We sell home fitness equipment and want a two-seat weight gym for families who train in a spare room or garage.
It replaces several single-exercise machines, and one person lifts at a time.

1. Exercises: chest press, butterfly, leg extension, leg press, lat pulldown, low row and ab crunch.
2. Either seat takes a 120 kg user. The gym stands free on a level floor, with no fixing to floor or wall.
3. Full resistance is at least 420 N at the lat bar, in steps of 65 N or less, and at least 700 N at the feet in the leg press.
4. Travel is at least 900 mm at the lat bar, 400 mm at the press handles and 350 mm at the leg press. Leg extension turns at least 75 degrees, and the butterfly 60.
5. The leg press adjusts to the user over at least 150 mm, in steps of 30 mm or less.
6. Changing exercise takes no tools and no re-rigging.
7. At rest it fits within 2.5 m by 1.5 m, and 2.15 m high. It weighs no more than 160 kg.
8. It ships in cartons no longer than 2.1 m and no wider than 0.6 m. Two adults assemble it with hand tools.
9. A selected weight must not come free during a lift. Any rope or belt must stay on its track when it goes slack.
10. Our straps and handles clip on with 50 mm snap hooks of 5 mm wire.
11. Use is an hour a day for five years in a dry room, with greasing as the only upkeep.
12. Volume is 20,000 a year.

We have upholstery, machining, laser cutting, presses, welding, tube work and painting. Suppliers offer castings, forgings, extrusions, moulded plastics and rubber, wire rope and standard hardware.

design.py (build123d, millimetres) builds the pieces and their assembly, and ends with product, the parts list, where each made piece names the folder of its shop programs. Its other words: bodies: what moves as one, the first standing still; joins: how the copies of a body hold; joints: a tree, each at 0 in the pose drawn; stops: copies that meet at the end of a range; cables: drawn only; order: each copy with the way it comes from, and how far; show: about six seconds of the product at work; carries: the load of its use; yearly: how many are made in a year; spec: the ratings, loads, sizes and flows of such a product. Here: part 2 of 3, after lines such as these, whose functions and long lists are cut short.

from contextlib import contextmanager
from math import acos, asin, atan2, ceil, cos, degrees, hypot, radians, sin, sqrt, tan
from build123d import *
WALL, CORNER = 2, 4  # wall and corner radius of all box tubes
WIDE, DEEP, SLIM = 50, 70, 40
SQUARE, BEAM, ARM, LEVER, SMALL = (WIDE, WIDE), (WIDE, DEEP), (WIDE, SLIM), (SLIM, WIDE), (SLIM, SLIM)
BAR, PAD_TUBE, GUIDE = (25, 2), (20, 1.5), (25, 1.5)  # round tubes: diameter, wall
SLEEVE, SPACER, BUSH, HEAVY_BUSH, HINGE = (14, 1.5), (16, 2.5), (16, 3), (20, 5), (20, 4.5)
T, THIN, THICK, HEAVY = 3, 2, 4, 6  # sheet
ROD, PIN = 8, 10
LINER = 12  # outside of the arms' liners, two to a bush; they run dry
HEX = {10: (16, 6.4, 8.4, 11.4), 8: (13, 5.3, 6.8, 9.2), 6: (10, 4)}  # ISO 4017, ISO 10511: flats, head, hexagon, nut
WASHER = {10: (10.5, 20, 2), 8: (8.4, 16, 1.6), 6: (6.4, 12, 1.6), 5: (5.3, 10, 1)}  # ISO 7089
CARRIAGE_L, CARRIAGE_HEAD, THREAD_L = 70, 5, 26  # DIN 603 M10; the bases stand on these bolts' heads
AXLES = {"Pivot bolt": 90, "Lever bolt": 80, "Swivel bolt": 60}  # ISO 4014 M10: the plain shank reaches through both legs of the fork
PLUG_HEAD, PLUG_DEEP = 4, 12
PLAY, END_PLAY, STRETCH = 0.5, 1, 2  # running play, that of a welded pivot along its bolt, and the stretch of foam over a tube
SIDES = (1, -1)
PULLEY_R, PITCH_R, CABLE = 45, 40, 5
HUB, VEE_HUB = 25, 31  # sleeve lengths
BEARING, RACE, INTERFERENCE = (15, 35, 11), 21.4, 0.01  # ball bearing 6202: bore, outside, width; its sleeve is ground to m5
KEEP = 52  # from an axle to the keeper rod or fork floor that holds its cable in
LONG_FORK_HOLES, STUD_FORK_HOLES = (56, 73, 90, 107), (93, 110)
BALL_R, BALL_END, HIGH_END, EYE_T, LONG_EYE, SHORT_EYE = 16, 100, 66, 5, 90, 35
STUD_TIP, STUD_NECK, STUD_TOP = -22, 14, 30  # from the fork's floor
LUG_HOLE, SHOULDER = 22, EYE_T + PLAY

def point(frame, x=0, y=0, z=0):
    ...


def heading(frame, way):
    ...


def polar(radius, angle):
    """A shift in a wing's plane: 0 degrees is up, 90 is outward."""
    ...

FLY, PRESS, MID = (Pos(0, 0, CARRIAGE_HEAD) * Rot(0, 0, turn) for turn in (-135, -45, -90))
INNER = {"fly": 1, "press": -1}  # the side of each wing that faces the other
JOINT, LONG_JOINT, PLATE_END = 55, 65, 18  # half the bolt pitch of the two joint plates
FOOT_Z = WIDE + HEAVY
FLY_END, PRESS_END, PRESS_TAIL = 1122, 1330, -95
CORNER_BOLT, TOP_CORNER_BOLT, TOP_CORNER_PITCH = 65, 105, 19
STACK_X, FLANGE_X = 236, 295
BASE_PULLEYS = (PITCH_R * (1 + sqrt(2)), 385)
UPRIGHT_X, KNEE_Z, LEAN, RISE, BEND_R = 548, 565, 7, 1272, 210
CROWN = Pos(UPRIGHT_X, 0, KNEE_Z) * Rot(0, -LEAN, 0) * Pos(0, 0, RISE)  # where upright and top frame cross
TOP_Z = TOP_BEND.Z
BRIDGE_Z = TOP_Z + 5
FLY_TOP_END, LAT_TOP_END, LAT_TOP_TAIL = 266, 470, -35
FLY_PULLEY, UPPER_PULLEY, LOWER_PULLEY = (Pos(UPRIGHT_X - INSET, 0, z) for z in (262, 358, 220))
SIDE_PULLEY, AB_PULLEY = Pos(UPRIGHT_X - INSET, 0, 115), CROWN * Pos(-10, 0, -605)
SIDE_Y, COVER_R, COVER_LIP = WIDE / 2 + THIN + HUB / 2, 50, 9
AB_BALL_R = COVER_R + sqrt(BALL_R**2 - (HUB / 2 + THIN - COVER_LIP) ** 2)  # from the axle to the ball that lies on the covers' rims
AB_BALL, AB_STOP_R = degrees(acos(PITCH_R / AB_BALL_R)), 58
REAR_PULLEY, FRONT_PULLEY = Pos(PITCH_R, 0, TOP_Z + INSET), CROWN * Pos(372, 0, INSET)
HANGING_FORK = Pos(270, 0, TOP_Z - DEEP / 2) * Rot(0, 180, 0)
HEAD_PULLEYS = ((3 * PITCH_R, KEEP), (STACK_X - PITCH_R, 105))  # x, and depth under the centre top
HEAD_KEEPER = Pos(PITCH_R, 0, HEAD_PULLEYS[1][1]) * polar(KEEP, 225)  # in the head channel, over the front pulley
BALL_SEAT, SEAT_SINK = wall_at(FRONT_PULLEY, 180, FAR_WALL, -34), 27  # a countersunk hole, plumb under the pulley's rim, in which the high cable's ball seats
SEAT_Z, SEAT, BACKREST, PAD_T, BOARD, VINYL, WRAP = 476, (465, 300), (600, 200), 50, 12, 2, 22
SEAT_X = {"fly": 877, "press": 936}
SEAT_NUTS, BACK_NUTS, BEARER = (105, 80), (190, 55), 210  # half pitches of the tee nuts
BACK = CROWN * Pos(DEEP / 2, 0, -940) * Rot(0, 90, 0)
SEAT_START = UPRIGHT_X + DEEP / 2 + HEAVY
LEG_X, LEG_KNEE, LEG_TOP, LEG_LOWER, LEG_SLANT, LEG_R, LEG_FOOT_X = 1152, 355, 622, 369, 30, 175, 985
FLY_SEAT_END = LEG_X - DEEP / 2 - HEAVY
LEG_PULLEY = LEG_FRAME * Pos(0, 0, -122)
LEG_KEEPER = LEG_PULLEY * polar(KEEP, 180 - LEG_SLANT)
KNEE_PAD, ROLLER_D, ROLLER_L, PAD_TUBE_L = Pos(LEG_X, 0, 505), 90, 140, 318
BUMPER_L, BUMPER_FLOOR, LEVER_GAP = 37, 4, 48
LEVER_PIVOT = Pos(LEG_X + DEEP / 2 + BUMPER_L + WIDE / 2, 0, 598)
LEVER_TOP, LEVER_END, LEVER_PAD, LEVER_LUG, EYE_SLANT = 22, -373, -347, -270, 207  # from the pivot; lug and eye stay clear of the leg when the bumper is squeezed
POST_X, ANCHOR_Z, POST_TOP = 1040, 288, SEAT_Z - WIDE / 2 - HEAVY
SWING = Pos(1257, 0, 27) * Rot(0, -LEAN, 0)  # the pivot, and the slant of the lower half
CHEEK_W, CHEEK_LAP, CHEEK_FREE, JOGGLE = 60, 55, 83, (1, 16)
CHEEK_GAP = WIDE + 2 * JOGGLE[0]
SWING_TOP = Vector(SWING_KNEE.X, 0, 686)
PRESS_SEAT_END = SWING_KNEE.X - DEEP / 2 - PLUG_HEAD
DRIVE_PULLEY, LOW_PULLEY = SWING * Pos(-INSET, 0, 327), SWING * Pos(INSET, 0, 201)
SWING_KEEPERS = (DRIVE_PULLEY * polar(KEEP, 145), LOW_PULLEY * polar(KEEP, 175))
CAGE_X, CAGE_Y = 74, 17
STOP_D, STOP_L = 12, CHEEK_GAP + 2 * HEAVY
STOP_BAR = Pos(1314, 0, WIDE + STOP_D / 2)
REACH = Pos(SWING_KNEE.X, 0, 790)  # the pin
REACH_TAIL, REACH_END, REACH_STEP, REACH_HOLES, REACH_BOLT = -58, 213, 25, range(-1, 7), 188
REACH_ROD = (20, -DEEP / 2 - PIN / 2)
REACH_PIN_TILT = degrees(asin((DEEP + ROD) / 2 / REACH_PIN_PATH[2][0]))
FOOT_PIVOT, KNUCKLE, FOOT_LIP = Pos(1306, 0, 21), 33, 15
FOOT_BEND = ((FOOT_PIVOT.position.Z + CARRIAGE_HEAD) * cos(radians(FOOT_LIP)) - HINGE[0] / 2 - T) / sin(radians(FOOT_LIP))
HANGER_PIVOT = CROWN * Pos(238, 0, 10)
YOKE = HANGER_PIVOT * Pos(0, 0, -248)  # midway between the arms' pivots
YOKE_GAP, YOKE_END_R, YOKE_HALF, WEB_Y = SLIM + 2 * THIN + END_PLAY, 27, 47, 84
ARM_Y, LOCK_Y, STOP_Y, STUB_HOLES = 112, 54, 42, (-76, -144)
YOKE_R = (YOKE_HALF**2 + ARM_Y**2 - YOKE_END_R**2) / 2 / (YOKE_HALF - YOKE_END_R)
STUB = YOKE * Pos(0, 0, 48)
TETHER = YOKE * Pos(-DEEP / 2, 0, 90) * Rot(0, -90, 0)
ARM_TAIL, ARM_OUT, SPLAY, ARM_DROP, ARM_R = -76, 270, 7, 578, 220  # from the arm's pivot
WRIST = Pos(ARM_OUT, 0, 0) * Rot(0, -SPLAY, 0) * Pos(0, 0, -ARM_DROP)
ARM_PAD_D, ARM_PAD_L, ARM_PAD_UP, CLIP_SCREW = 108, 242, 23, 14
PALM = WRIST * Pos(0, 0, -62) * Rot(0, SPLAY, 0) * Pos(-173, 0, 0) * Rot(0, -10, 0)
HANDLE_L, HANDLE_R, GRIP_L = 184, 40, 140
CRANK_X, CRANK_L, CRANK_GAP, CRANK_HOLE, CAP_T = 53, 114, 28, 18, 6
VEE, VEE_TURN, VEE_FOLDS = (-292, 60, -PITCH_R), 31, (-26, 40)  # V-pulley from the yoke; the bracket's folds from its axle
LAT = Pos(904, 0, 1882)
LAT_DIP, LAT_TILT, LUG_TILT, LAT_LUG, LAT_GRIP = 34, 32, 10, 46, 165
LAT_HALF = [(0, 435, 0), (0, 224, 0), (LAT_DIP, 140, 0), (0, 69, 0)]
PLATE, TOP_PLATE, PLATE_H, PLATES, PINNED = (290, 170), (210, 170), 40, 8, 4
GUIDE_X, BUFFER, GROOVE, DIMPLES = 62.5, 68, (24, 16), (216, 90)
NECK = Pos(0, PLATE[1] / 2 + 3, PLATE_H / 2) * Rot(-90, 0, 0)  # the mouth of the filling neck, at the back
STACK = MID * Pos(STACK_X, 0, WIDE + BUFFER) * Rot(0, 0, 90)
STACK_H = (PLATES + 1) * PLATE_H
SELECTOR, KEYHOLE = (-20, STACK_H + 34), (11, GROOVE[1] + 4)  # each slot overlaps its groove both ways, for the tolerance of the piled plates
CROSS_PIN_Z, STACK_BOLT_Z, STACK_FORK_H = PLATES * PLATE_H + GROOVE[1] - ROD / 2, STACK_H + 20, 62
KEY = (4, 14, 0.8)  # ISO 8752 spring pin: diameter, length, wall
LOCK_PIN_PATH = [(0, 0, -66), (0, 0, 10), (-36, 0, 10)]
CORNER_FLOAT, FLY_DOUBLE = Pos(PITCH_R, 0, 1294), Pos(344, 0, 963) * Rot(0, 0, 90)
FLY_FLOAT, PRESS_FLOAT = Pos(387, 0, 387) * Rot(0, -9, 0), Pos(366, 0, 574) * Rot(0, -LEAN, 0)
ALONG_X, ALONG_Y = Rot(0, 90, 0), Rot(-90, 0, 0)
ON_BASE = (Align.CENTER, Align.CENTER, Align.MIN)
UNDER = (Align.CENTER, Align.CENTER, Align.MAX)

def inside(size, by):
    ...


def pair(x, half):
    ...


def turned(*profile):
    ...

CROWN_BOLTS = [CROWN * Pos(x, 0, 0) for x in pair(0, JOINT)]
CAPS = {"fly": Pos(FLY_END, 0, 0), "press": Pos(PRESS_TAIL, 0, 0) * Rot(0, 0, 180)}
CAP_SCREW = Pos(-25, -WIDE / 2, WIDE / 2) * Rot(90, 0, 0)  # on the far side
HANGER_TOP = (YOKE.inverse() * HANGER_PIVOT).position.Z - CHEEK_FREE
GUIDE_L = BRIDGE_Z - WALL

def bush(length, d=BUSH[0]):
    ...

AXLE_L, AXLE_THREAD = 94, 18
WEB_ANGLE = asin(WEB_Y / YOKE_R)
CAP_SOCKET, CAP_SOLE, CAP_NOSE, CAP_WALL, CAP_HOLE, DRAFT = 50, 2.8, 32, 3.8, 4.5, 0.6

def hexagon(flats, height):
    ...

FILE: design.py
def make_shoulder_bolt():
    with BuildPart() as bolt:
        add(hexagon(HEX[10][0], 5))
        Cylinder(PIN / 2, SHOULDER, align=UNDER)
        Cylinder(4, SHOULDER + 15, align=UNDER)
    return bolt.part

def make_screw(d, length, head_d, head_h):
    return turned((0, -length), (d / 2, -length), (d / 2, 0), (head_d / 2, 0), (head_d / 2, head_h / 3), (head_d / 4, head_h), (0, head_h))


def make_tee_nut():
    return turned((3, -7.7), (4, -7.7), (4, 0), (9.5, 0), (9.5, 1.3), (3, 1.3))  # its prongs are left off


def make_staple():
    with BuildPart() as staple:
        with Locations((0, 0, 0.65)):
            Box(12.8, 0.95, 8, align=UNDER)
        Box(11.5, 0.95, 8, align=UNDER, mode=Mode.SUBTRACT)
    return staple.part


def make_plug(size, wall=WALL):
    """A ribbed plug for a box tube (width, depth) or a round one (diameter,). Its oversize ribs are drawn folded to the bore"""
    with BuildPart() as plug:
        layers = [(0, 0, PLUG_HEAD, Mode.ADD), (wall + 1, 0, -PLUG_DEEP, Mode.ADD), *[(wall - 0.04, -z, -1, Mode.ADD) for z in (0.5, 4.5, 8.5)], (wall + 2.6, 0, -PLUG_DEEP, Mode.SUBTRACT)]
        for inset, z, height, mode in layers:
            with BuildSketch(Plane.XY.offset(z)):
                RectangleRounded(*inside(size[::-1], inset), max(CORNER - inset, 0.5)) if size[1:] else Circle(size[0] / 2 - inset)
            extrude(amount=height, mode=mode)
    return plug.part


def make_cable_eye(length, ball=False):
    """A swaged eye about z, whose cable leaves toward -x."""
    with BuildPart() as eye:
        Cylinder(11, EYE_T)
        with Locations(Pos(-10, 0, 0) * Rot(0, -90, 0)):
            Cone(2, 5, 11, align=ON_BASE)
        with Locations(Pos(-length, 0, 0) * ALONG_X):
            Cylinder(5, length - 21, align=ON_BASE)
            Cylinder(6.5, (length - 21) * 0.65, align=ON_BASE)
        if ball:
            with Locations((-length, 0, 0)):
                Sphere(BALL_R)
        Hole((PIN + PLAY) / 2)
    return eye.part


def make_cable_stud():
    return turned((0, STUD_TIP), (4, STUD_TIP), (4, STUD_NECK), (4.5, STUD_NECK), (4.5, STUD_TOP), (0, STUD_TOP))


def make_jam_nut():
    with BuildPart() as nut:
        add(hexagon(HEX[8][0], HEX[8][2]))
        Hole(4)
    return nut.part


def make_ring(bore, outside):
    return turned((bore / 2, 0), (outside / 2, 0), (outside / 2, BEARING[2]), (bore / 2, BEARING[2]))


def make_arm_liner():
    return bush(SLIM / 2, LINER)  # drawn with its play on the shank


def make_pin_key():
    d, length, wall = KEY
    with BuildPart() as pin:
        Cylinder(d / 2, length, align=ON_BASE)
        chamfer(pin.edges().filter_by(GeomType.CIRCLE), wall / 2)
        Hole(d / 2 - wall)
        with Locations((0, d / 2, 0)):
            Box(PLAY, d, length, align=ON_BASE, mode=Mode.SUBTRACT)
    return pin.part


SNAP_HOOK_L = 50  # length over all
SNAP_HOOK_WIRE = 5  # wire diameter
SNAP_HOOK_WIDE = 25  # width of the wide end
SNAP_HOOK_EYE = 8  # inner width of the narrow end
SNAP_HOOK_LOW = 8.5  # height of the gate's rivet
SNAP_HOOK_TIP = 27.5  # height of the hook's end, where the gate closes


def make_snap_hook_hook():
    small, big = (SNAP_HOOK_EYE + SNAP_HOOK_WIRE) / 2, (SNAP_HOOK_WIDE - SNAP_HOOK_WIRE) / 2  # radii of the two ends, to the wire's middle
    high = SNAP_HOOK_L - 1.5 * SNAP_HOOK_WIRE - big
    turn = 180 + 2 * degrees(atan2(big - small, high - SNAP_HOOK_EYE / 2))
    with BuildPart() as hook:
        with BuildLine(Plane.XZ):  # from the gate's tip over the wide end, down the back and round to the rivet
            Line((small, SNAP_HOOK_TIP), (small, high))
            top = CenterArc((small - big, high), big, 0, turn)
            end = CenterArc((0, SNAP_HOOK_EYE / 2), small, turn, 360 - turn)
            Line(top @ 1, end @ 0)
            Line(end @ 1, (small, SNAP_HOOK_LOW + SNAP_HOOK_WIRE / 2))
        with BuildSketch(Plane((small, 0, SNAP_HOOK_LOW + SNAP_HOOK_WIRE / 2))):
            Circle(SNAP_HOOK_WIRE / 2)
        sweep()
        with Locations(*[(small, s * SNAP_HOOK_WIRE * 0.68, z) for s in (-1, 1) for z in (SNAP_HOOK_LOW + SNAP_HOOK_WIRE * 0.25, SNAP_HOOK_TIP - SNAP_HOOK_WIRE * 0.1)]):
            Box(2 * SNAP_HOOK_WIRE, SNAP_HOOK_WIRE, 2 * SNAP_HOOK_WIRE, mode=Mode.SUBTRACT)  # both ends are flattened, to go into the gate's forks
        with Locations((small - 0.83 * SNAP_HOOK_WIRE, 0, SNAP_HOOK_TIP + 0.45 * SNAP_HOOK_WIRE)):
            Box(2 * SNAP_HOOK_WIRE, SNAP_HOOK_WIRE, 0.44 * SNAP_HOOK_WIRE, mode=Mode.SUBTRACT)  # the notch that holds the gate's pin under load
        with Locations(Location((small, 0, SNAP_HOOK_LOW), (90, 0, 0))):
            Cylinder(0.175 * SNAP_HOOK_WIRE + 0.05, SNAP_HOOK_WIRE, mode=Mode.SUBTRACT)
    return hook.part


def make_snap_hook_gate():
    with BuildPart() as gate:
        with Locations(((SNAP_HOOK_EYE + SNAP_HOOK_WIRE) / 2, 0, SNAP_HOOK_LOW)):
            with Locations((0, 0, -SNAP_HOOK_WIRE / 2)):
                Cylinder(SNAP_HOOK_WIRE / 2, SNAP_HOOK_TIP - SNAP_HOOK_LOW + 1.34 * SNAP_HOOK_WIRE, align=(Align.CENTER, Align.CENTER, Align.MIN))
            Box(2 * SNAP_HOOK_WIRE, 0.4 * SNAP_HOOK_WIRE, 1.56 * SNAP_HOOK_WIRE, mode=Mode.SUBTRACT)  # fork round the rivet
            with Locations((0, 0, SNAP_HOOK_TIP - SNAP_HOOK_LOW - 0.15 * SNAP_HOOK_WIRE)):
                Box(2 * SNAP_HOOK_WIRE, 0.4 * SNAP_HOOK_WIRE, 2 * SNAP_HOOK_WIRE, align=(Align.CENTER, Align.CENTER, Align.MIN), mode=Mode.SUBTRACT)  # fork round the hook's end
            with Locations(Location((0, 0, 0), (90, 0, 0))):
                Cylinder(0.175 * SNAP_HOOK_WIRE, SNAP_HOOK_WIRE)  # rivet
            with Locations(Location((0, 0, SNAP_HOOK_TIP - SNAP_HOOK_LOW + 0.45 * SNAP_HOOK_WIRE), (90, 0, 0))):
                Cylinder(0.15 * SNAP_HOOK_WIRE, SNAP_HOOK_WIRE * 0.95)  # pin that hooks into the notch
    return gate.part


# ================================================================ where each copy sits, what holds it, and the way it goes in
# Each group is welded in a jig and powder-coated before its plugs, pads and pulleys go on; the order leaves the coating out
places, bodies, wheels = {}, {"frame": []}, {}
joins, joints, stops, order = [], [], [], []
benches = [order]
UP, DOWN, OUT, IN, FAR = (0, 0, 1), (0, 0, -1), (1, 0, 0), (-1, 0, 0), (0, -1, 0)
FLIP = Rot(180, 0, 0)
WINGS = {"fly": FLY, "press": PRESS}


def facing(side):
    """Turns z to one side of a wing."""
    return Rot(-90 * side, 0, 0)

def put(piece, place, body="frame", way=UP, travel=30, step=None, **joined):
    """Places a copy, which comes from way in its own axes; joined: the copies that it is welded, pressed or glued to."""
    places.setdefault(piece, []).append(place)
    name = f"{piece}-{len(places[piece])}"
    bodies.setdefault(body, []).append(name)
    joins.extend([name, other, kind] for kind, others in joined.items() for other in others)
    benches[-1].append({"put": [name], **(step or {"from": heading(place, way), "travel": travel})})
    return name


@contextmanager
def aside(group, frame, way=UP, travel=100, step=None):
    """What is put inside this block is built on the bench, and then goes in as one."""
    benches.append([])
    yield
    steps = benches.pop()
    benches[-1] += [{"group": group, "steps": steps}, {"put": ["@" + group], **(step or {"from": heading(frame, way), "travel": travel})}]


def moves(frame, *legs):
    """A way in of several straight moves, from the place outward."""
    return {"path": [point(frame, *leg) - frame.position for leg in legs]}


def joint(body, kind, on, place, axis, **more):
    joints.append({"name": body, "type": kind, "on": on, "moves": body, "at": place.position, "axis": heading(place, axis), **more})


def stop(name, at, *between):
    stops.append({"joint": name, "at": at, "between": between})


def nut(place, body="frame", d=10, way=UP, travel=22):
    return put(f"Locknut M{d}", place, body, way, travel)


def bolt(middle, grip, body="frame", washers=(0, 0), d=10, nut_from=None, then=None, axle=None):
    """A bolt and locknut across grip, the head toward z; washers: under the head, under the nut. On a pivot the nut is only run up to the end play."""
    ends = [middle * turn * Pos(0, 0, grip / 2) for turn in (Rot(), FLIP)]
    head, tail = [end * Pos(0, 0, n * WASHER[d][2]) for end, n in zip(ends, washers)]
    clamped, step = grip + sum(washers) * WASHER[d][2], 5 if grip < 100 else 10
    length = AXLES.get(axle, step * ceil((clamped + HEX[d][3] + 1.5) / step))
    for end, n in zip(ends, washers):
        if n:
            put(f"Washer M{d}", end, body, travel=5)
    if nut_from:
        nut(tail, body, d, nut_from, WIDE)
    name = put(axle or f"Bolt M{d}x{length}", head, body, travel=length + 5, step=then and moves(head, (0, 0, length + 3), then))
    if not nut_from:
        nut(tail, body, d, travel=length - clamped + 1)
    return name


def plug(size, place, tube, body="frame", step=None):
    return put("Plug " + "x".join(map(str, sorted(size))), place, body, travel=PLUG_DEEP + 3, step=step, press=[tube])


def rod(piece, place, holders, body="frame", travel=70):
    """A rod or bush that is pushed across through its holes and MIG-welded at its ends."""
    return put(piece, place * ALONG_Y, body, travel=travel, weld=holders)


def together(*names):
    """The last copies that were put are one bought unit."""
    benches[-1][-len(names):] = [{"put": names}]
    return names

def wheel(name, place, body="frame", way=UP, trap=None, size=("Pulley", "Pulley sleeve", HUB), travel=100):
    """A pulley with its bearing and sleeve, and its axle along y; trap: piece, side and angle."""
    with aside(name, place, way, travel):
        seat = place * ALONG_Y * Pos(0, 0, -BEARING[2] / 2)
        inner, outer = together(put("Bearing inner ring", seat, body), put("Bearing outer ring", seat, name))
        put(size[0], place * ALONG_Y, name, overmould=[outer])
        put(size[1], place * ALONG_Y, body, press=[inner])
    if trap:
        fit_trap(place, body, size[2] / 2, *trap, way=way)
    joint(name, "hinge", body, place, (0, 1, 0))
    wheels[name] = (body, place)


def fit_trap(place, body, y, piece, side, angle, way):
    seat = place * Rot(0, angle, 0) * Location(Plane((0, side * (y + THIN), 0), x_dir=(side, 0, 0), z_dir=(0, -side, 0)))
    put(piece, seat, body, step={"from": heading(place, way), "travel": 100 if way[1] == 0 else 45})


def spacers(piece, place, gap, body="frame"):
    for side in SIDES:
        put(piece, place * facing(side) * Pos(0, 0, (WIDE + gap) / 4), body)


def tube_wheel(name, place, side, way, body="frame"):
    wheel(name, place, body, way)
    spacers("Spacer", place, HUB, body)
    return bolt(place * facing(side), WIDE, body, (1, 1))


def fork_wheel(name, fork_place, side, body="frame", depth=KEEP, x=0, trap=None, way=UP):
    """A pulley between the legs of a fork; trap: the angle at which one stands beside it."""
    place = fork_place * Pos(x, 0, depth)
    if trap is None:
        wheel(name, place, body, way)
    else:
        fit_trap(place * Pos(0, side * THIN / 2, 0), body, HUB / 2, "Cable trap", -side, trap, way)
        wheel(name, place * Pos(0, side * THIN / 2, 0), body, way)
    bolt(place * facing(side), HUB + 2 * T + (trap is not None) * THIN, body)


def stud(fork_place, body):
    """A cable's stud in the floor of a fork; its two nuts take up the slack, and clamp the floor."""
    with aside(body + " stud", fork_place, DOWN, 30):
        put("Cable stud", fork_place * FLIP, body)
        put("Jam nut", fork_place * FLIP, body, DOWN)
    put("Washer M8", fork_place * Pos(0, 0, T), body, travel=20)
    nut(fork_place * Pos(0, 0, T + WASHER[8][2]), body, 8)
    return body, fork_place * Pos(0, 0, -STUD_TOP) * Rot(0, -90, 0)


def lug(place, side, holder, body):
    """A lug beside the eye that will lie at place; its root is toward x."""
    seat = place * Location(Plane((0, -side * (SHOULDER + THICK) / 2, 0), x_dir=(0, 0, -side), z_dir=(0, side, 0)))
    return put("Cable lug", seat, body, (0, 1, 0), weld=[holder])


def eye(name, piece, length, place, side, body):
    """A cable's eye, loose on a shoulder bolt in a lug."""
    put(piece, place * facing(side), name, travel=10)
    put("Shoulder bolt", place * facing(side) * Pos(0, 0, SHOULDER / 2), body, travel=22)
    nut(place * facing(-side) * Pos(0, 0, SHOULDER / 2 + THICK), body, 8)
    joint(name, "hinge", body, place, (0, 1, 0), slack=True)
    return name, place * Pos(-length, 0, 0)


def cheeks(place, tube, body, pieces=("Pivot cheek",) * 2):
    seats = [place * Location(Plane((0, side * WIDE / 2, 0), x_dir=(-side, 0, 0), z_dir=(0, side, 0))) for side in SIDES]
    return [put(piece, seat, body, weld=[tube]) for piece, seat in zip(pieces, seats)]


# ---------------------------------------------------------------- bases
CARRIAGE = {"fly": pair(LEG_FOOT_X, LONG_JOINT), "press": pair(POST_X, JOINT)}
for wing, way in (("press", UP), ("fly", OUT)):
    frame = WINGS[wing]
    with aside(wing + " base", frame, way):
        tube = put(wing.title() + " base", frame)
        for x in BASE_PULLEYS:
            put("Pulley fork", frame * Pos(x, 0, WIDE), weld=[tube])
        if wing == "press":
            rod("Short sleeve", frame * FOOT_PIVOT, [tube])  # the foot plate's hinge bush
            rod("Pivot bush", frame * SWING, [tube])
            stop_bar = put("Stop bar", frame * STOP_BAR * ALONG_Y, way=(0, -1, 0), weld=[tube])
            plug(SQUARE, frame * Pos(PRESS_END, 0, WIDE / 2) * ALONG_X, tube)
        else:
            put("Base corner plate", PRESS * Pos(0, -WIDE / 2, WIDE / 2) * facing(-1), way=DOWN, weld=[tube])
        put("Base cap", frame * CAPS[wing], way=OUT, travel=60, press=[tube])
        put("Tapping screw", frame * CAPS[wing] * CAP_SCREW * Pos(0, 0, CAP_WALL))
        for x in pair(UPRIGHT_X, JOINT) + CARRIAGE[wing]:
            put("Carriage bolt", frame * Pos(x, 0, 0) * FLIP, travel=CARRIAGE_L + 5)
bolt(PRESS * Pos(CORNER_BOLT, -T / 2, WIDE / 2) * facing(1), WIDE + T, washers=(1, 0))


def flanges(z, tube):
    for wing, frame in WINGS.items():
        put("Long plate", frame * Pos(FLANGE_X, INNER[wing] * WIDE / 2, z) * facing(INNER[wing]), way=DOWN, weld=[tube])


def flange_bolts(z):
    for wing, frame in WINGS.items():
        for x, end in zip(pair(FLANGE_X, LONG_JOINT), (-1, 1)):
            bolt(frame * Pos(x, INNER[wing] * HEAVY / 2, z) * facing(end * INNER[wing]), WIDE + HEAVY, washers=(end < 0, end > 0))


def span(z):
    return MID * Pos(STACK_X, 0, z) * Rot(0, 0, 90)


with aside("centre base", MID):
    flanges(WIDE / 2, put("Centre base", span(WIDE / 2)))
flange_bolts(WIDE / 2)

# ---------------------------------------------------------------- uprights, legs and seat frames
VEES = {side: FLY * YOKE * Pos(VEE[0], side * VEE[1], VEE[2]) * Rot(0, 0, side * VEE_TURN) for side in SIDES}
for wing, pulleys in (("press", (UPPER_PULLEY, LOWER_PULLEY)), ("fly", (FLY_PULLEY,))):
    frame = WINGS[wing]
    with aside(wing + " upright", frame):
        tube = put(wing.title() + " upright", frame)
        put("Joint plate", frame * Pos(UPRIGHT_X, 0, WIDE), way=DOWN, weld=[tube])
        put("Joint plate", frame * CROWN * Pos(0, 0, -DEEP / 2 - HEAVY), weld=[tube])
        for x in pair(0, BACK_NUTS[0]):
            put("Back plate", frame * BACK * Pos(x, 0, 0) * Rot(0, 0, 90), weld=[tube])
        for place in pulleys:
            rod("Keeper rod", frame * place * polar(KEEP, 180), [tube])
        if wing == "fly":
            rod("Side axle", frame * SIDE_PULLEY * Pos(0, (WIDE - AXLE_L) / 2, 0), [tube], travel=100)
            put("Ab rod", frame, way=FAR, travel=60, weld=[tube])
            stub = put("Stub", frame * STUB, way=OUT, weld=[tube])
            put("Vee bracket", frame * YOKE * Pos(VEE[0], 0, VEE[2]), way=IN, travel=70, weld=[tube])
            stub_plug = plug(SMALL, frame * STUB * Pos(-DEEP / 2 - PLUG_HEAD, 0, 0) * ALONG_X, stub)
with aside("bent leg", FLY):
    tube = put("Bent leg", FLY)
    put("Long plate", FLY * Pos(LEG_FOOT_X, 0, WIDE), way=DOWN, weld=[tube])
    put("Lever fork", FLY * LEVER_PIVOT * Pos(-BUMPER_L - WIDE / 2, 0, 0) * ALONG_X, weld=[tube])
    rod("Keeper rod", FLY * LEG_KEEPER, [tube])
    plug(BEAM, FLY * Pos(LEG_X, 0, LEG_TOP), tube)
with aside("post", PRESS):
    tube = put("Post", PRESS)
    for z, way in ((WIDE, DOWN), (POST_TOP, UP)):
        put("Joint plate", PRESS * Pos(POST_X, 0, z), way=way, weld=[tube])
for wing, frame in WINGS.items():
    for x in pair(UPRIGHT_X, JOINT) + CARRIAGE[wing]:
        nut(frame * Pos(x, 0, FOOT_Z))
    line = frame * Pos(0, 0, SEAT_Z)
    with aside(wing + " seat frame", frame, (0, INNER[wing], 0), 250):
        tube = put(wing.title() + " seat tube", line)
        put("Joint plate", line * Pos(SEAT_START - HEAVY, 0, 0) * ALONG_X, way=DOWN, weld=[tube])
        if wing == "fly":
            put("Joint plate", line * Pos(FLY_SEAT_END, 0, 0) * ALONG_X, weld=[tube])
        spots = [line * Pos(x, 0, (WIDE + SLIM) / 2) for x in pair(SEAT_X[wing], SEAT_NUTS[0])]
        bearers = [put("Seat bearer", place * Rot(0, 0, 90), weld=[tube]) for place in spots]
        for place, bearer in zip(spots, bearers):
            for side in SIDES:
                plug(SMALL, place * facing(side) * Pos(0, 0, BEARER / 2), bearer)
        if wing == "press":
            seat_plug = plug(SQUARE, line * Pos(PRESS_SEAT_END, 0, 0) * ALONG_X, tube)
    for z in pair(0, JOINT):
        bolt(line * Pos(UPRIGHT_X + HEAVY / 2, 0, z) * ALONG_X * Rot(0, 0, 90), DEEP + HEAVY, washers=(0, 1), then=(100, 0, 0))
        if wing == "fly":
            bolt(line * Pos(LEG_X - HEAVY / 2, 0, z) * Rot(0, -90, 0) * Rot(0, 0, 90), DEEP + HEAVY, washers=(0, 1), then=(100, 0, 0))
        else:
            put("Carriage bolt", line * Pos(POST_X + z, 0, WIDE / 2), travel=CARRIAGE_L + 5)
            nut(line * Pos(POST_X + z, 0, -WIDE / 2 - HEAVY) * FLIP)
for wing, frame in WINGS.items():
    for x, name in zip(BASE_PULLEYS, (" corner pulley", " base pulley")):
        fork_wheel(wing + name, frame * Pos(x, 0, WIDE), INNER[wing])


# ---------------------------------------------------------------- weight stack
def filled(piece, level, body, on):
    place = STACK * Pos(0, 0, level * PLATE_H)
    with aside(f"weight {level + 1}", place, travel=GUIDE_L):
        shell = put(piece, place, body, rests=on)
        put(piece + " filling", place, body, step={"in_place": "poured"})
        plug(BAR[:1], place * NECK, shell, body)
    return [shell]


for x in pair(0, GUIDE_X):
    put("Guide", span(WALL) * Pos(x, 0, 0), travel=60)
    put("Short sleeve", span(WIDE / 2) * Pos(x, 0, 0) * facing(1), travel=55)  # loose: it pins the guide
    bolt(span(WIDE / 2) * Pos(x, 0, 0) * facing(1), WIDE, washers=(1, 1))
    put("Stack buffer", STACK * Pos(x, 0, -BUFFER / 2), travel=GUIDE_L)
under = {"frame": ["Stack buffer-1", "Stack buffer-2"], "stack": []}
for k in range(PLATES):
    body = "stack" if k >= PLATES - PINNED else "frame"
    under[body] = filled("Weight", k, body, under[body])
with aside("selector", STACK, travel=450):
    tube = put("Selector tube", STACK, "stack")
    rod("Keeper rod", STACK * Pos(0, 0, CROSS_PIN_Z), [tube], "stack")  # the cross pin that carries the top weight
    put("Selector tip", STACK * Pos(0, 0, SELECTOR[0]), "stack", DOWN, press=[tube])
filled("Top weight", PLATES, "stack", under["stack"])
put("Pulley sleeve", STACK * Pos(0, 0, STACK_BOLT_Z) * facing(1), "stack")
STACK_FORK = STACK * Pos(0, 0, STACK_H + STACK_FORK_H) * FLIP
with aside("stack fork", STACK):
    put("Stack fork", STACK_FORK, "stack")
    stack_stud = stud(STACK_FORK, "stack")
bolt(STACK * Pos(0, 0, STACK_BOLT_Z) * facing(1), BAR[0] + 2 * T, "stack")
# The pin goes in with its handle up. Level or hanging down, as its weight leaves it, the key stands behind the selector tube's wall and locks it
CHOSEN = STACK * Pos(0, 0, (PLATES - PINNED) * PLATE_H + PIN / 2)
with aside("keyed pin", CHOSEN, step={"turn": {"at": CHOSEN.position, "axis": heading(CHOSEN, FAR), "angle": 90}, "from": heading(CHOSEN, FAR), "travel": 140}):
    pin = put("Weight pin", CHOSEN, "weight pin")
    put("Pin key", CHOSEN * Pos(PLAY - PIN / 2, 0, 0) * ALONG_X, "weight pin", press=[pin])
STACK_RISE = 1106.7  # until the cable's stud meets the head pulley
joint("stack", "slide", "frame", STACK, UP, range=[0, STACK_RISE], holds_by="load")
joint("weight pin", "turn-slide", "stack", CHOSEN, FAR, range={"turn": [-90, 90], "slide": [0, 130]}, comes_out=True,
      after={"weight pin.turn": 90}, holds_by="hand")
stop("stack", 0, f"Weight-{PLATES - PINNED + 1}", f"Weight-{PLATES - PINNED}")

# ---------------------------------------------------------------- top frames
with aside("lat top", PRESS):
    tube = put("Lat top", PRESS)
    put("Pulley fork", PRESS * HANGING_FORK, weld=[tube])
    rod("Keeper rod", PRESS * FRONT_PULLEY * polar(KEEP, 90), [tube])
    put("Lat hook", PRESS, way=DOWN, weld=[tube])
    plug(BEAM, PRESS * CROWN * Pos(LAT_TOP_END, 0, 0) * ALONG_X, tube, step=moves(PRESS * CROWN, (PLUG_DEEP + PLAY, 0, 0), (0, 0, 90)))
    plug(BEAM, PRESS * Pos(LAT_TOP_TAIL, 0, TOP_Z) * Rot(0, -90, 0), tube)
wheel("rear high pulley", PRESS * REAR_PULLEY)
spacers("Spacer", PRESS * REAR_PULLEY, HUB)
with aside("fly top", FLY):
    tube = put("Fly top", FLY)
    put("Top corner plate", PRESS * Pos(0, -WIDE / 2, TOP_Z) * facing(-1), way=DOWN, weld=[tube])
    rod("Pivot bush", FLY * HANGER_PIVOT, [tube])
    plug(BEAM, FLY * CROWN * Pos(FLY_TOP_END, 0, 0) * ALONG_X, tube)
for frame in WINGS.values():
    put("Joint plate", frame * CROWN * Pos(0, 0, DEEP / 2))
    for place in CROWN_BOLTS:
        bolt(frame * place, DEEP + 2 * HEAVY)
for z in pair(TOP_Z, TOP_CORNER_PITCH):
    bolt(PRESS * Pos(TOP_CORNER_BOLT, -T / 2, z) * facing(-1), WIDE + T, washers=(0, 1))
fit_trap(PRESS * REAR_PULLEY, "frame", WIDE / 2, "Long trap", 1, 0, (0, 1, 0))
bolt(PRESS * REAR_PULLEY * Pos(0, (THIN - T) / 2, 0) * facing(1), WIDE + T + THIN, washers=(0, 1))
HEAD = MID * Pos(STACK_X, 0, BRIDGE_Z - WIDE / 2) * Rot(0, 180, 0)
with aside("centre top", MID, travel=220):
    tube = put("Centre top", span(BRIDGE_Z))
    flanges(BRIDGE_Z, tube)
    channel = put("Head channel", HEAD, weld=[tube])
    rod("Keeper rod", HEAD * HEAD_KEEPER, [channel])
    for x in pair(0, GUIDE_X):
        put("Guide bush", span(BRIDGE_Z - WIDE / 2) * Pos(x, 0, 0), way=DOWN, snap=[tube])
flange_bolts(BRIDGE_Z)

# ---------------------------------------------------------------- fixed pulleys
for (x, depth), name in zip(HEAD_PULLEYS, ("rear head pulley", "front head pulley")):
    fork_wheel(name, HEAD, 1, depth=depth, x=STACK_X - x)
stop("stack", STACK_RISE, "Cable stud-1", bodies["front head pulley"][-1])
fork_wheel("hanging pulley", PRESS * HANGING_FORK, -1)
tube_wheel("front high pulley", PRESS * FRONT_PULLEY, -1, UP)
tube_wheel("upper pulley", PRESS * UPPER_PULLEY, -1, IN)
tube_wheel("lower pulley", PRESS * LOWER_PULLEY, -1, IN)
tube_wheel("fly pulley", FLY * FLY_PULLEY, 1, IN)
tube_wheel("leg pulley", FLY * LEG_PULLEY, 1, IN)
put("Washer M10", FLY * SIDE_PULLEY * facing(-1) * Pos(0, 0, WIDE / 2), travel=50)
wheel("side pulley", FLY * SIDE_PULLEY * Pos(0, -SIDE_Y, 0), way=FAR, travel=50)
fit_trap(FLY * SIDE_PULLEY * Pos(0, -SIDE_Y, 0), "frame", HUB / 2, "Cable trap", -1, 180, FAR)
nut(FLY * SIDE_PULLEY * facing(-1) * Pos(0, 0, SIDE_Y + HUB / 2 + THIN))
AB = FLY * AB_PULLEY * Pos(0, -SIDE_Y, 0)
with aside("covered pulley", AB, (-1, 0, -1)):
    put("Pulley cover", AB * facing(-1) * Pos(0, 0, -HUB / 2 - THIN))
    wheel("ab pulley", AB, way=FAR, travel=40)
    put("Pulley cover", AB * facing(1) * Pos(0, 0, -HUB / 2 - THIN), way=DOWN)
bolt(FLY * AB_PULLEY * facing(-1) * Pos(0, 0, HUB / 2 + THIN), WIDE + HUB + 2 * THIN, washers=(1, 1))
for side, name in zip(SIDES, ("near", "far")):
    wheel(name + " vee pulley", VEES[side], way=(0, side, 0), trap=("Long trap", side, 0), size=("Vee pulley", "Vee sleeve", VEE_HUB), travel=40)
    bolt(VEES[side] * facing(side) * Pos(0, 0, (THIN - HEAVY) / 2), VEE_HUB + THIN + HEAVY, nut_from=(0, 1, 0))

# ---------------------------------------------------------------- butterfly and press
HUB_FRAME = FLY * YOKE
with aside("butterfly frame", HUB_FRAME, OUT, 200):
    top = put("Upper yoke", HUB_FRAME * Pos(0, 0, YOKE_GAP / 2), "press")
    hanger = put("Hanger", HUB_FRAME, "press", weld=[top])
    cheeks(FLY * HANGER_PIVOT, hanger, "press")
    core = put("Yoke core", HUB_FRAME, "press", DOWN, weld=[top])
    bottom = put("Lower yoke", HUB_FRAME * Pos(0, 0, -YOKE_GAP / 2 - T), "press", DOWN, weld=[core])
    # Two lengths of the keeper rod are the arms' rest stops
    arm_stops = [put("Keeper rod", HUB_FRAME * Pos((WIDE + ROD) / 2, side * STOP_Y, 0), "press", DOWN, 60, weld=[top, bottom]) for side in SIDES]
    web = put("Yoke web", HUB_FRAME * Pos(YOKE_HALF + T, 0, 0) * Rot(0, -90, 0), "press", DOWN, weld=[top, bottom])
    plug(BEAM, HUB_FRAME * Pos(0, 0, HANGER_TOP), hanger, "press")
    put("Tapping screw", FLY * TETHER * Pos(0, 0, THIN), "press")  # it clamps the tethers' end loops, which are not drawn
bolt(FLY * HANGER_PIVOT * facing(1), CHEEK_GAP + 2 * HEAVY, "press", (0, 1), axle="Pivot bolt")
joint("press", "hinge", "frame", FLY * HANGER_PIVOT, FAR, range=[0, 40], holds_by="load")  # the cable draws it back; the stroke ends with the arms' reach
stop("press", 0, hanger, stub_plug)
WEB_EDGE = (YOKE_HALF - YOKE_R + (YOKE_R + T) * cos(WEB_ANGLE), ARM_Y - (YOKE_R + T) * sin(WEB_ANGLE))
ARM_SWING = round(degrees(atan2(WEB_EDGE[1], WEB_EDGE[0]) + acos(WIDE / 2 / hypot(*WEB_EDGE))), 1)
UNLOCKED = 62  # the lift at which a lock pin has left the arm
SWIVELS, arm_eyes = {}, {}

for side, name, arm_stop in zip(SIDES, ("near", "far"), arm_stops):
    body, pivot = name + " arm", HUB_FRAME * Pos(0, side * ARM_Y, 0) * Rot(0, 0, 90 * side)
    with aside(body, pivot, OUT, 130):
        tube = put("Arm", pivot, body)
        pivot_bush = put("Arm bush", pivot, body, travel=50, weld=[tube])
        put("Cable crank", pivot * Location(Plane((CRANK_X + CRANK_HOLE, side * CRANK_L, 0), x_dir=(0, -side, 0), z_dir=IN)), body, IN, weld=[tube])
        for turn in (Rot(), FLIP):
            put("Arm liner", pivot * turn * Pos(0, 0, SLIM / 4), body, press=[pivot_bush])
        plug(ARM, pivot * Pos(ARM_TAIL, 0, 0) * Rot(0, -90, 0) * Rot(0, 0, 90), tube, body)
        put("Arm pad", pivot * WRIST * Pos(0, 0, ARM_PAD_UP), body, DOWN, 270, press=[tube])
        with aside(name + " handle", pivot * WRIST, DOWN, 50):
            handle = put("Handle", pivot, body)
            holder = put("Handle clip", pivot * WRIST * Pos(0, 0, -THICK), body, weld=[handle])
            put("Clip sleeve", pivot * WRIST * Pos(0, 0, CLIP_SCREW) * ALONG_Y, body, OUT, weld=[holder])
            put("Handle grip", pivot * PALM * Pos(0, 0, HANDLE_L - GRIP_L / 2), body, travel=150, press=[handle])
            plug(BAR[:1], pivot * PALM * Pos(0, 0, HANDLE_L), handle, body)
        bolt(pivot * WRIST * Pos(0, 0, CLIP_SCREW) * facing(-side), WIDE, body, (1, 1), 8)
        for turn in (Rot(), FLIP):
            put("Thrust washer", pivot * turn * Pos(0, 0, (SLIM + THIN) / 2), body, travel=10)
    for turn in (Rot(), FLIP):
        put("Pivot cap", pivot * turn * Pos(0, 0, YOKE_GAP / 2 + T), "press", travel=10)
    bolt(pivot, YOKE_GAP + 2 * T + 2 * CAP_T, "press", (0, 1), axle="Pivot bolt")
    lock = HUB_FRAME * Pos(0, side * LOCK_Y, YOKE_GAP / 2 + T)
    pin = put("Lock pin", lock, name + " pin", travel=70)
    joint(name + " pin", "slide", "press", lock, UP, range=[0, UNLOCKED], comes_out=True)  # for the butterfly it goes on into the stub, and locks the frame
    stop(name + " pin", 0, pin, top)
    joint(body, "hinge", "press", pivot, (0, 0, -side), range=[0, ARM_SWING], after={name + " pin": UNLOCKED}, holds_by=[pin, tube])
    stop(body, 0, tube, arm_stop)
    stop(body, ARM_SWING, tube, web)
    SWIVELS[side] = swivel = HUB_FRAME * Pos(-CRANK_L, side * (ARM_Y + CRANK_X), 0) * Rot(0, 0, side * VEE_TURN)
    seat = swivel * Pos(-BUSH[0] / 2 - LUG_HOLE, side * (SHOULDER + THICK) / 2, 0)
    with aside(name + " swivel", swivel, IN, 40):
        lug(seat, side, put("Swivel bush", swivel, name + " swivel"), name + " swivel")
        arm_eyes[side] = eye(name + " eye", "Short eye", SHORT_EYE, seat, side, name + " swivel")
    bolt(swivel, CRANK_GAP + 2 * T, body, (0, 1), axle="Swivel bolt")
    joint(name + " swivel", "hinge", body, swivel, (0, 0, side), range=[0, ARM_SWING], holds_by="load")  # the cable keeps it in line


# ---------------------------------------------------------------- leg lever
def leg_pads(place, width, body):
    tube = put("Pad tube", place * ALONG_Y, body, travel=200)
    for side in SIDES:
        plug(PAD_TUBE[:1], place * facing(side) * Pos(0, 0, PAD_TUBE_L / 2), tube, body)
        put("Leg pad", place * facing(side) * Pos(0, 0, width / 2), body, travel=150, press=[tube])


BUMPER = FLY * Pos(LEG_X + DEEP / 2, 0, SEAT_Z) * ALONG_X
bumper = put("Lever bumper", BUMPER)
put("Washer M5", BUMPER * Pos(0, 0, BUMPER_FLOOR), travel=40)
put("Tapping screw", BUMPER * Pos(0, 0, BUMPER_FLOOR + WASHER[5][2]), travel=50)
leg_pads(FLY * KNEE_PAD, WIDE, "frame")
KICK = FLY * LEVER_PIVOT
KICK_EYE = KICK * Pos(-WIDE / 2 - LUG_HOLE, 0, LEVER_LUG)
with aside("leg lever", KICK, OUT):
    tube = put("Leg lever", KICK, "leg lever")
    rod("Lever bush", KICK, [tube], "leg lever")
    lug(KICK_EYE, 1, tube, "leg lever")
    plug(LEVER, KICK * Pos(0, 0, LEVER_TOP), tube, "leg lever")
    plug(LEVER, KICK * Pos(0, 0, LEVER_END) * FLIP, tube, "leg lever")
    lever_eye = eye("lever eye", "Long eye", LONG_EYE, KICK_EYE * Rot(0, EYE_SLANT - 270, 0), 1, "leg lever")
    leg_pads(KICK * Pos(0, 0, LEVER_PAD), SLIM, "leg lever")
bolt(KICK * facing(1), LEVER_GAP + 2 * T, washers=(0, 1), axle="Lever bolt")
joint("leg lever", "hinge", "frame", KICK, FAR, range=[0, 90], holds_by="load")
stop("leg lever", 0, tube, bumper)

# ---------------------------------------------------------------- leg press and foot plate
ANCHOR = PRESS * Pos(POST_X, 0, ANCHOR_Z) * Rot(0, 172, 0)
put("Short eye", ANCHOR * ALONG_Y, way=IN, travel=60)
spacers("Long spacer", ANCHOR, EYE_T)
bolt(ANCHOR * facing(-1), WIDE, washers=(1, 1))
with aside("foot plate", PRESS, OUT):
    foot_plate = put("Foot plate", PRESS * Pos(FOOT_PIVOT.position.X + FOOT_BEND, 0, -CARRIAGE_HEAD) * Rot(0, 0, -90), "foot plate")
    for y in pair(0, (WIDE + KNUCKLE) / 2 + PLAY):
        put("Knuckle", PRESS * FOOT_PIVOT * Pos(0, y, 0) * ALONG_Y, "foot plate", FAR, weld=[foot_plate])
bolt(PRESS * FOOT_PIVOT * facing(-1), WIDE + 2 * KNUCKLE + 2 * PLAY, "foot plate")
FOLD = 110.2  # past upright, so that it leans on the leg press
joint("foot plate", "hinge", "frame", PRESS * FOOT_PIVOT, FAR, range=[0, FOLD], holds_by="hand")
SLIDE = PRESS * REACH
with aside("leg press", PRESS, step=moves(PRESS, (8, 0, 68), (150, 0, 0))):
    tube = put("Leg press lever", PRESS, "leg press")
    swing_cheeks = cheeks(PRESS * SWING * Rot(0, 180, 0), tube, "leg press")
    rod("Support rod", SLIDE * Pos(REACH_ROD[0], 0, REACH_ROD[1]), cheeks(SLIDE, tube, "leg press", ("Far reach cheek", "Near reach cheek")), "leg press")
    for place in SWING_KEEPERS:
        rod("Keeper rod", PRESS * place, [tube], "leg press")
    put("Cage", PRESS * SWING, "leg press", OUT, weld=[tube])
    plug(BEAM, PRESS * Pos(SWING_TOP), tube, "leg press", moves(PRESS, (0, 0, 25), (-100, 0, 0)))
    tube_wheel("drive pulley", PRESS * DRIVE_PULLEY, -1, IN, "leg press")
    stop("foot plate", FOLD, foot_plate, tube_wheel("low pulley", PRESS * LOW_PULLEY, -1, OUT, "leg press"))
bolt(PRESS * SWING * facing(-1), CHEEK_GAP + 2 * HEAVY, "leg press", (0, 1), axle="Pivot bolt")
TO_STOP = STOP_BAR.position - SWING.position
PUSH = round(LEAN + degrees(atan2(TO_STOP.X, TO_STOP.Z) - asin((CHEEK_W + STOP_D) / 2 / TO_STOP.length)), 1)
joint("leg press", "hinge", "frame", PRESS * SWING, (0, 1, 0), range=[0, PUSH], holds_by="load")
stop("leg press", 0, tube, seat_plug)
stop("leg press", PUSH, swing_cheeks[0], stop_bar)
with aside("reach", SLIDE, OUT):
    tube = put("Reach tube", SLIDE, "reach")
    plug(BEAM, SLIDE * Pos(REACH_TAIL, 0, 0) * Rot(0, -90, 0), tube, "reach")
    with aside("press plate", SLIDE, OUT, 60):
        plate = put("Press plate", SLIDE * Pos(REACH_END + THICK, 0, 0) * ALONG_X * Rot(0, 0, 90), "reach")
        holder = put("Plate clip", SLIDE * Pos(REACH_END + THICK, 0, 0) * Rot(0, -90, 0), "reach", weld=[plate])
        put("Clip sleeve", SLIDE * Pos(REACH_BOLT, 0, 0) * ALONG_Y, "reach", IN, weld=[holder])
    bolt(SLIDE * Pos(REACH_BOLT, 0, 0) * facing(-1), WIDE, "reach", (1, 1), 8)
HOOKED = {"turn": {"at": SLIDE.position, "axis": heading(SLIDE, FAR), "angle": 60}, "from": heading(SLIDE, FAR), "travel": 100}
pin = put("Reach pin", SLIDE * Rot(0, -REACH_PIN_TILT, 0), "reach pin", step=HOOKED)
HOOK_OVER = 180 - 2 * REACH_PIN_TILT  # the hook locks either way; at the last hole, next to the plate, it is laid over toward the seat
joint("reach pin", "turn-slide", "leg press", SLIDE, FAR, range={"turn": [0, HOOK_OVER], "slide": [0, 100]}, comes_out=True, after={"reach pin.turn": 60})
# Under the feet the reach tube also lifts off its rod and swings on the pin
joint("reach", "slide", "leg press", SLIDE, IN, range=[-REACH_STEP, REACH_HOLES[-1] * REACH_STEP], comes_out=True,
      after={"reach pin.turn": 60, "reach pin.slide": 100}, holds_by=[pin, tube])

# ---------------------------------------------------------------- floating pulleys and cable ends
for body, place in (("corner float", MID * CORNER_FLOAT), ("double float", FLY * FLY_DOUBLE)):
    with aside(body, place, UP, 20):
        upper, lower = place, place * Rot(0, 0, -90) * FLIP
        put("Long fork", lower, body, weld=[put("Pulley fork", upper, body)])
        fork_wheel(body + " upper", upper, -1, body)
        fork_wheel(body + " lower", lower, -1, body, LONG_FORK_HOLES[1], trap=180)
studs = {}
for wing, place in (("fly", FLY_FLOAT), ("press", PRESS_FLOAT)):
    body, place = wing + " float", WINGS[wing] * place * FLIP
    with aside(body, place, (0, 1, 0), 60):
        put("Stud fork", place, body)
        studs[wing] = stud(place, body)
        fork_wheel(body + " pulley", place, -INNER[wing], body, STUD_FORK_HOLES[1], trap=155)
BALLS = {
    "low": ("leg press", PRESS * SWING * Pos(CAGE_X + sqrt((BALL_R + ROD / 2) ** 2 - CAGE_Y**2), 0, (SWING.inverse() * LOW_PULLEY).position.Z - PITCH_R)),
    "ab": ("frame", AB * polar(AB_BALL_R, AB_BALL)),
}
for name, (on, place) in BALLS.items():
    put("Ball end", place * Pos(BALL_END, 0, 0) * ALONG_Y, name, OUT)
    joint(name, "slide", on, place, OUT, range=[0, STACK_RISE], slack=True)  # pulled in any direction
LAT_LUG_FRAME = PRESS * LAT * Rot(0, LUG_TILT, 0)
LUG_EYE = PRESS * Pos(point(LAT * Rot(0, LUG_TILT, 0), LAT_LUG))
CLIP = LUG_EYE * Pos(9, 0, -31) * Rot(0, 0, 180)
HIGH_EYE = LUG_EYE * Pos(0.6, 0, -24) * Rot(0, -17, 0)
with aside("clipped bar", PRESS, (1, 0, 3)):
    hook, _ = together(*[put(piece, CLIP, "high") for piece in ("Snap hook", "Snap hook gate")])
    hooked = {"along": hook}  # over the hook's tip, with the gate pressed in
    put("High end", HIGH_EYE, "high", step=hooked, linked=[hook])
    with aside("lat bar", PRESS, step=hooked):
        frame = PRESS * LAT * Rot(0, LAT_TILT, 0)
        tube = put("Lat bar", frame, "high")
        put("Lat lug", LAT_LUG_FRAME, "high", OUT, weld=[tube], linked=[hook])
        for side in SIDES:
            end = frame * facing(side) * Pos(0, 0, LAT_HALF[0][1])
            put("Lat grip", end * Pos(0, 0, -LAT_GRIP / 2), "high", travel=170, press=[tube])
            plug(BAR[:1], end, tube, "high")
LAT_PIVOT, LAT_WAY, LAT_LIFT = PRESS * LAT * Pos(159, 0, -60), (-0.3, 0, -1), 85  # the hands lift the bar off its hook and draw it down freely
joint("high", "turn-slide", "frame", LAT_PIVOT, LAT_WAY, about=heading(PRESS, (0, 1, 0)), range={"turn": [0, LAT_LIFT], "slide": [0, 1000]},
      after={"high.turn": LAT_LIFT}, slack=True)
HIGH_TIP = HIGH_EYE * Pos(-HIGH_END - BALL_R, 0, 0)
HIGH_STOP = PRESS * BALL_SEAT  # the racked bar holds the ball off this seat; unclipped, the ball anchors the cable there for the other stations


# ---------------------------------------------------------------- seats and backrests
def pad(name, kind, place, size, nuts, under):
    spots = [place * Pos(x, y, 0) for x in pair(0, nuts[0]) for y in pair(0, nuts[1])]
    with aside(name, place, step=moves(place, (0, 0, 5), (0, 400, 0))):
        panel = put(kind + " board", place)
        for spot in spots:
            put("Tee nut", spot * Pos(0, 0, BOARD), press=[panel])  # its prongs bite into the board
        put(kind + " foam", place, glue=[panel])
        put(kind + " cover", place, travel=60)  # vinyl, drawn round the board
        for x, y in ((x, y) for x in (-0.45, -0.12, 0.12, 0.45) for y in pair(0, size[1] / 2 - WRAP * 0.6)):
            put("Staple", place * Pos(x * size[0], y, -VINYL) * FLIP)
    for spot in spots:
        if under < T:
            put("Washer M6", spot * Pos(0, 0, -under) * FLIP, travel=SLIM + 5)
        put("Bolt M6x16", spot * Pos(0, 0, -under - (under < T) * WASHER[6][2]) * FLIP, travel=20 + (under < T) * SLIM)


for wing, frame in WINGS.items():
    pad(wing + " backrest", "Backrest", frame * BACK * Pos(0, 0, T), BACKREST, BACK_NUTS, T)
    pad(wing + " seat", "Seat", frame * Pos(SEAT_X[wing], 0, SEAT_Z + WIDE / 2 + SLIM), SEAT, SEAT_NUTS, WALL)


# ================================================================ cables; each is threaded as its pulleys and ends go in, which the order leaves out
def cable(start, route, end, guides=()):
    """Wire rope from one end to the other; route: each pulley, and the way that it turns about its y. A rope leaves an end toward -x."""
    tips = [(body, place.position, heading(place, IN)) for body, place in (start, *guides, end)]
    spots = [[tips[-2][1]]] + [[wheels[name][1].position] for name, _ in route] + [[tips[-1][1]]]
    for _ in range(4):  # each pass finds the tangents toward the last pass's neighbours
        for k, (name, sense) in enumerate(route, 1):
            place = wheels[name][1]
            ends = [point(place.inverse(), *p) for p in (spots[k - 1][-1], spots[k + 1][0])]
            on, off = [degrees(atan2(p.X, p.Z) + way * sense * acos(PITCH_R / hypot(p.X, p.Z))) for p, way in zip(ends, SIDES)]
            wrap = (off - on) * sense % 360
            steps = ceil(wrap / 50)
            spots[k] = [(place * polar(PITCH_R, on + sense * wrap * i / steps)).position for i in range(steps + 1)]
    through = tips[:-1]
    for k, (name, sense) in enumerate(route, 1):
        body, place = wheels[name]
        ways = [heading(place, (0, sense, 0)).cross(p - place.position) for p in spots[k]]
        ways[0], ways[-1] = spots[k][0] - spots[k - 1][-1], spots[k + 1][0] - spots[k][-1]
        through += [(body, p, way.normalized()) for p, way in zip(spots[k], ways)]
    return {"d": CABLE, "finish": "black plastic", "through": through + [(*tips[-1][:2], -tips[-1][2])]}


def ball(name):
    return name, BALLS[name][1] * Pos(-BALL_R, 0, 0)

cables = [
    cable(("high", HIGH_TIP),
          [("front high pulley", -1), ("rear high pulley", -1), ("corner float upper", -1), ("rear head pulley", 1), ("front head pulley", 1)],
          stack_stud, [("frame", HIGH_STOP * Rot(0, -90, 0))]),
    cable(ball("low"),
          [("low pulley", 1), ("lower pulley", 1), ("press float pulley", 1), ("press base pulley", 1), ("press corner pulley", 1), ("corner float lower", -1),
           ("fly corner pulley", -1), ("fly base pulley", -1), ("fly float pulley", -1), ("side pulley", -1), ("ab pulley", 1)], ball("ab")),
    cable(("frame", ANCHOR * Pos(-SHORT_EYE, 0, 0)), [("drive pulley", -1), ("upper pulley", 1), ("hanging pulley", -1)], studs["press"]),
    cable(lever_eye, [("leg pulley", 1), ("fly pulley", 1), ("double float lower", 1)], studs["fly"]),
    cable(arm_eyes[1], [("near vee pulley", -1), ("double float upper", 1), ("far vee pulley", 1)], arm_eyes[-1]),
]
for side, name in zip(SIDES, ("near", "far")):  # the lock pins' tethers
    grip = HUB_FRAME * Pos(LOCK_PIN_PATH[-1][0], side * LOCK_Y, YOKE_GAP / 2 + T + LOCK_PIN_PATH[-1][2])
    cables.append({"d": 1.5, "finish": "black plastic", "through": [
        ("press", point(FLY * TETHER, 0, side * 3, 1), heading(HUB_FRAME, (-1, side * 3, 0))), (name + " pin", grip.position, heading(grip, (1, 0, -0.3)))]})
FLOATS = {"corner float": MID * CORNER_FLOAT * FLIP, "double float": FLY * FLY_DOUBLE, "fly float": FLY * FLY_FLOAT, "press float": PRESS * PRESS_FLOAT}
for body, place in FLOATS.items():  # they hang in the cables, with no guide
    joint(body, "slide", "frame", place, UP, range=[0, {"corner float": STACK_RISE / 2, "double float": 200, "fly float": 400, "press float": 480}[body]], slack=True)


# ================================================================ at work
def swung(pivot, turn, place):
    return pivot * turn * pivot.inverse() * place


def rope(place, moved, pulley):
    """How much cable is drawn over a pulley when its end moves."""
    return (moved.position - pulley.position).length - (place.position - pulley.position).length


def station(high=0, low=0, ab=0, leg_press=0, leg_lever=0, press=0, fly=0):
    """The stations' moves, with those of floats and stack that keep all five cables at their length."""
    drive = swung(PRESS * SWING, Rot(0, leg_press, 0), PRESS * DRIVE_PULLEY)
    kick = swung(KICK, Rot(0, -leg_lever, 0), KICK_EYE)
    swivel = swung(FLY * HANGER_PIVOT, Rot(0, -press, 0), swung(HUB_FRAME * Pos(0, ARM_Y, 0), Rot(0, 0, -fly), SWIVELS[1]))
    press_float = rope(PRESS * DRIVE_PULLEY, drive, ANCHOR) + rope(PRESS * DRIVE_PULLEY, drive, PRESS * UPPER_PULLEY)
    double = rope(SWIVELS[1], swivel, VEES[1] * Pos(0, 0, PITCH_R))
    fly_float = rope(KICK_EYE, kick, FLY * LEG_PULLEY * Pos(0, 0, -PITCH_R)) + 2 * double
    corner = press_float + fly_float + (low + ab + rope(PRESS * LOW_PULLEY, swung(PRESS * SWING, Rot(0, leg_press, 0), PRESS * LOW_PULLEY), PRESS * LOWER_PULLEY)) / 2
    aim = point(KICK.inverse(), *kick.position) - point(KICK.inverse(), *point(FLY * LEG_PULLEY, z=-PITCH_R))
    tip = swung(LAT_PIVOT, Rot(0, LAT_LIFT, 0), HIGH_TIP).position + heading(PRESS, LAT_WAY) * high
    lat = high and (tip - HIGH_STOP.position).length - (HIGH_TIP.position - HIGH_STOP.position).length
    move = {"high.slide": high, "low": low, "ab": ab, "leg press": leg_press, "leg lever": leg_lever, "press": press,
            "lever eye": leg_lever and leg_lever + degrees(atan2(aim.X, aim.Z)) + 180 - EYE_SLANT,
            "press float": press_float, "double float": double, "fly float": fly_float, "corner float": corner, "stack": 2 * corner + lat}
    return move | {f"{name} {part}": fly for name in ("near", "far") for part in ("arm", "swivel")}


def stroke(**work):
    return [{"move": station(**work), "seconds": 0.7}, {"move": station(), "seconds": 0.5}]


show = [
    *stroke(leg_press=PUSH), *stroke(leg_lever=75), *stroke(press=28),
    {"move": {"near pin": UNLOCKED, "far pin": UNLOCKED}, "seconds": 0.3}, *stroke(fly=70), {"move": {"near pin": 0, "far pin": 0}, "seconds": 0.2},
    *stroke(low=500),
    {"move": {"high.turn": LAT_LIFT}, "seconds": 0.4}, *stroke(high=900), {"move": {"high.turn": 0}, "seconds": 0.3},
]

# ================================================================ pieces
STEEL, COATED, PLATED, BLACK = "mild steel S235", "light grey paint", "zinc steel", "black plastic"
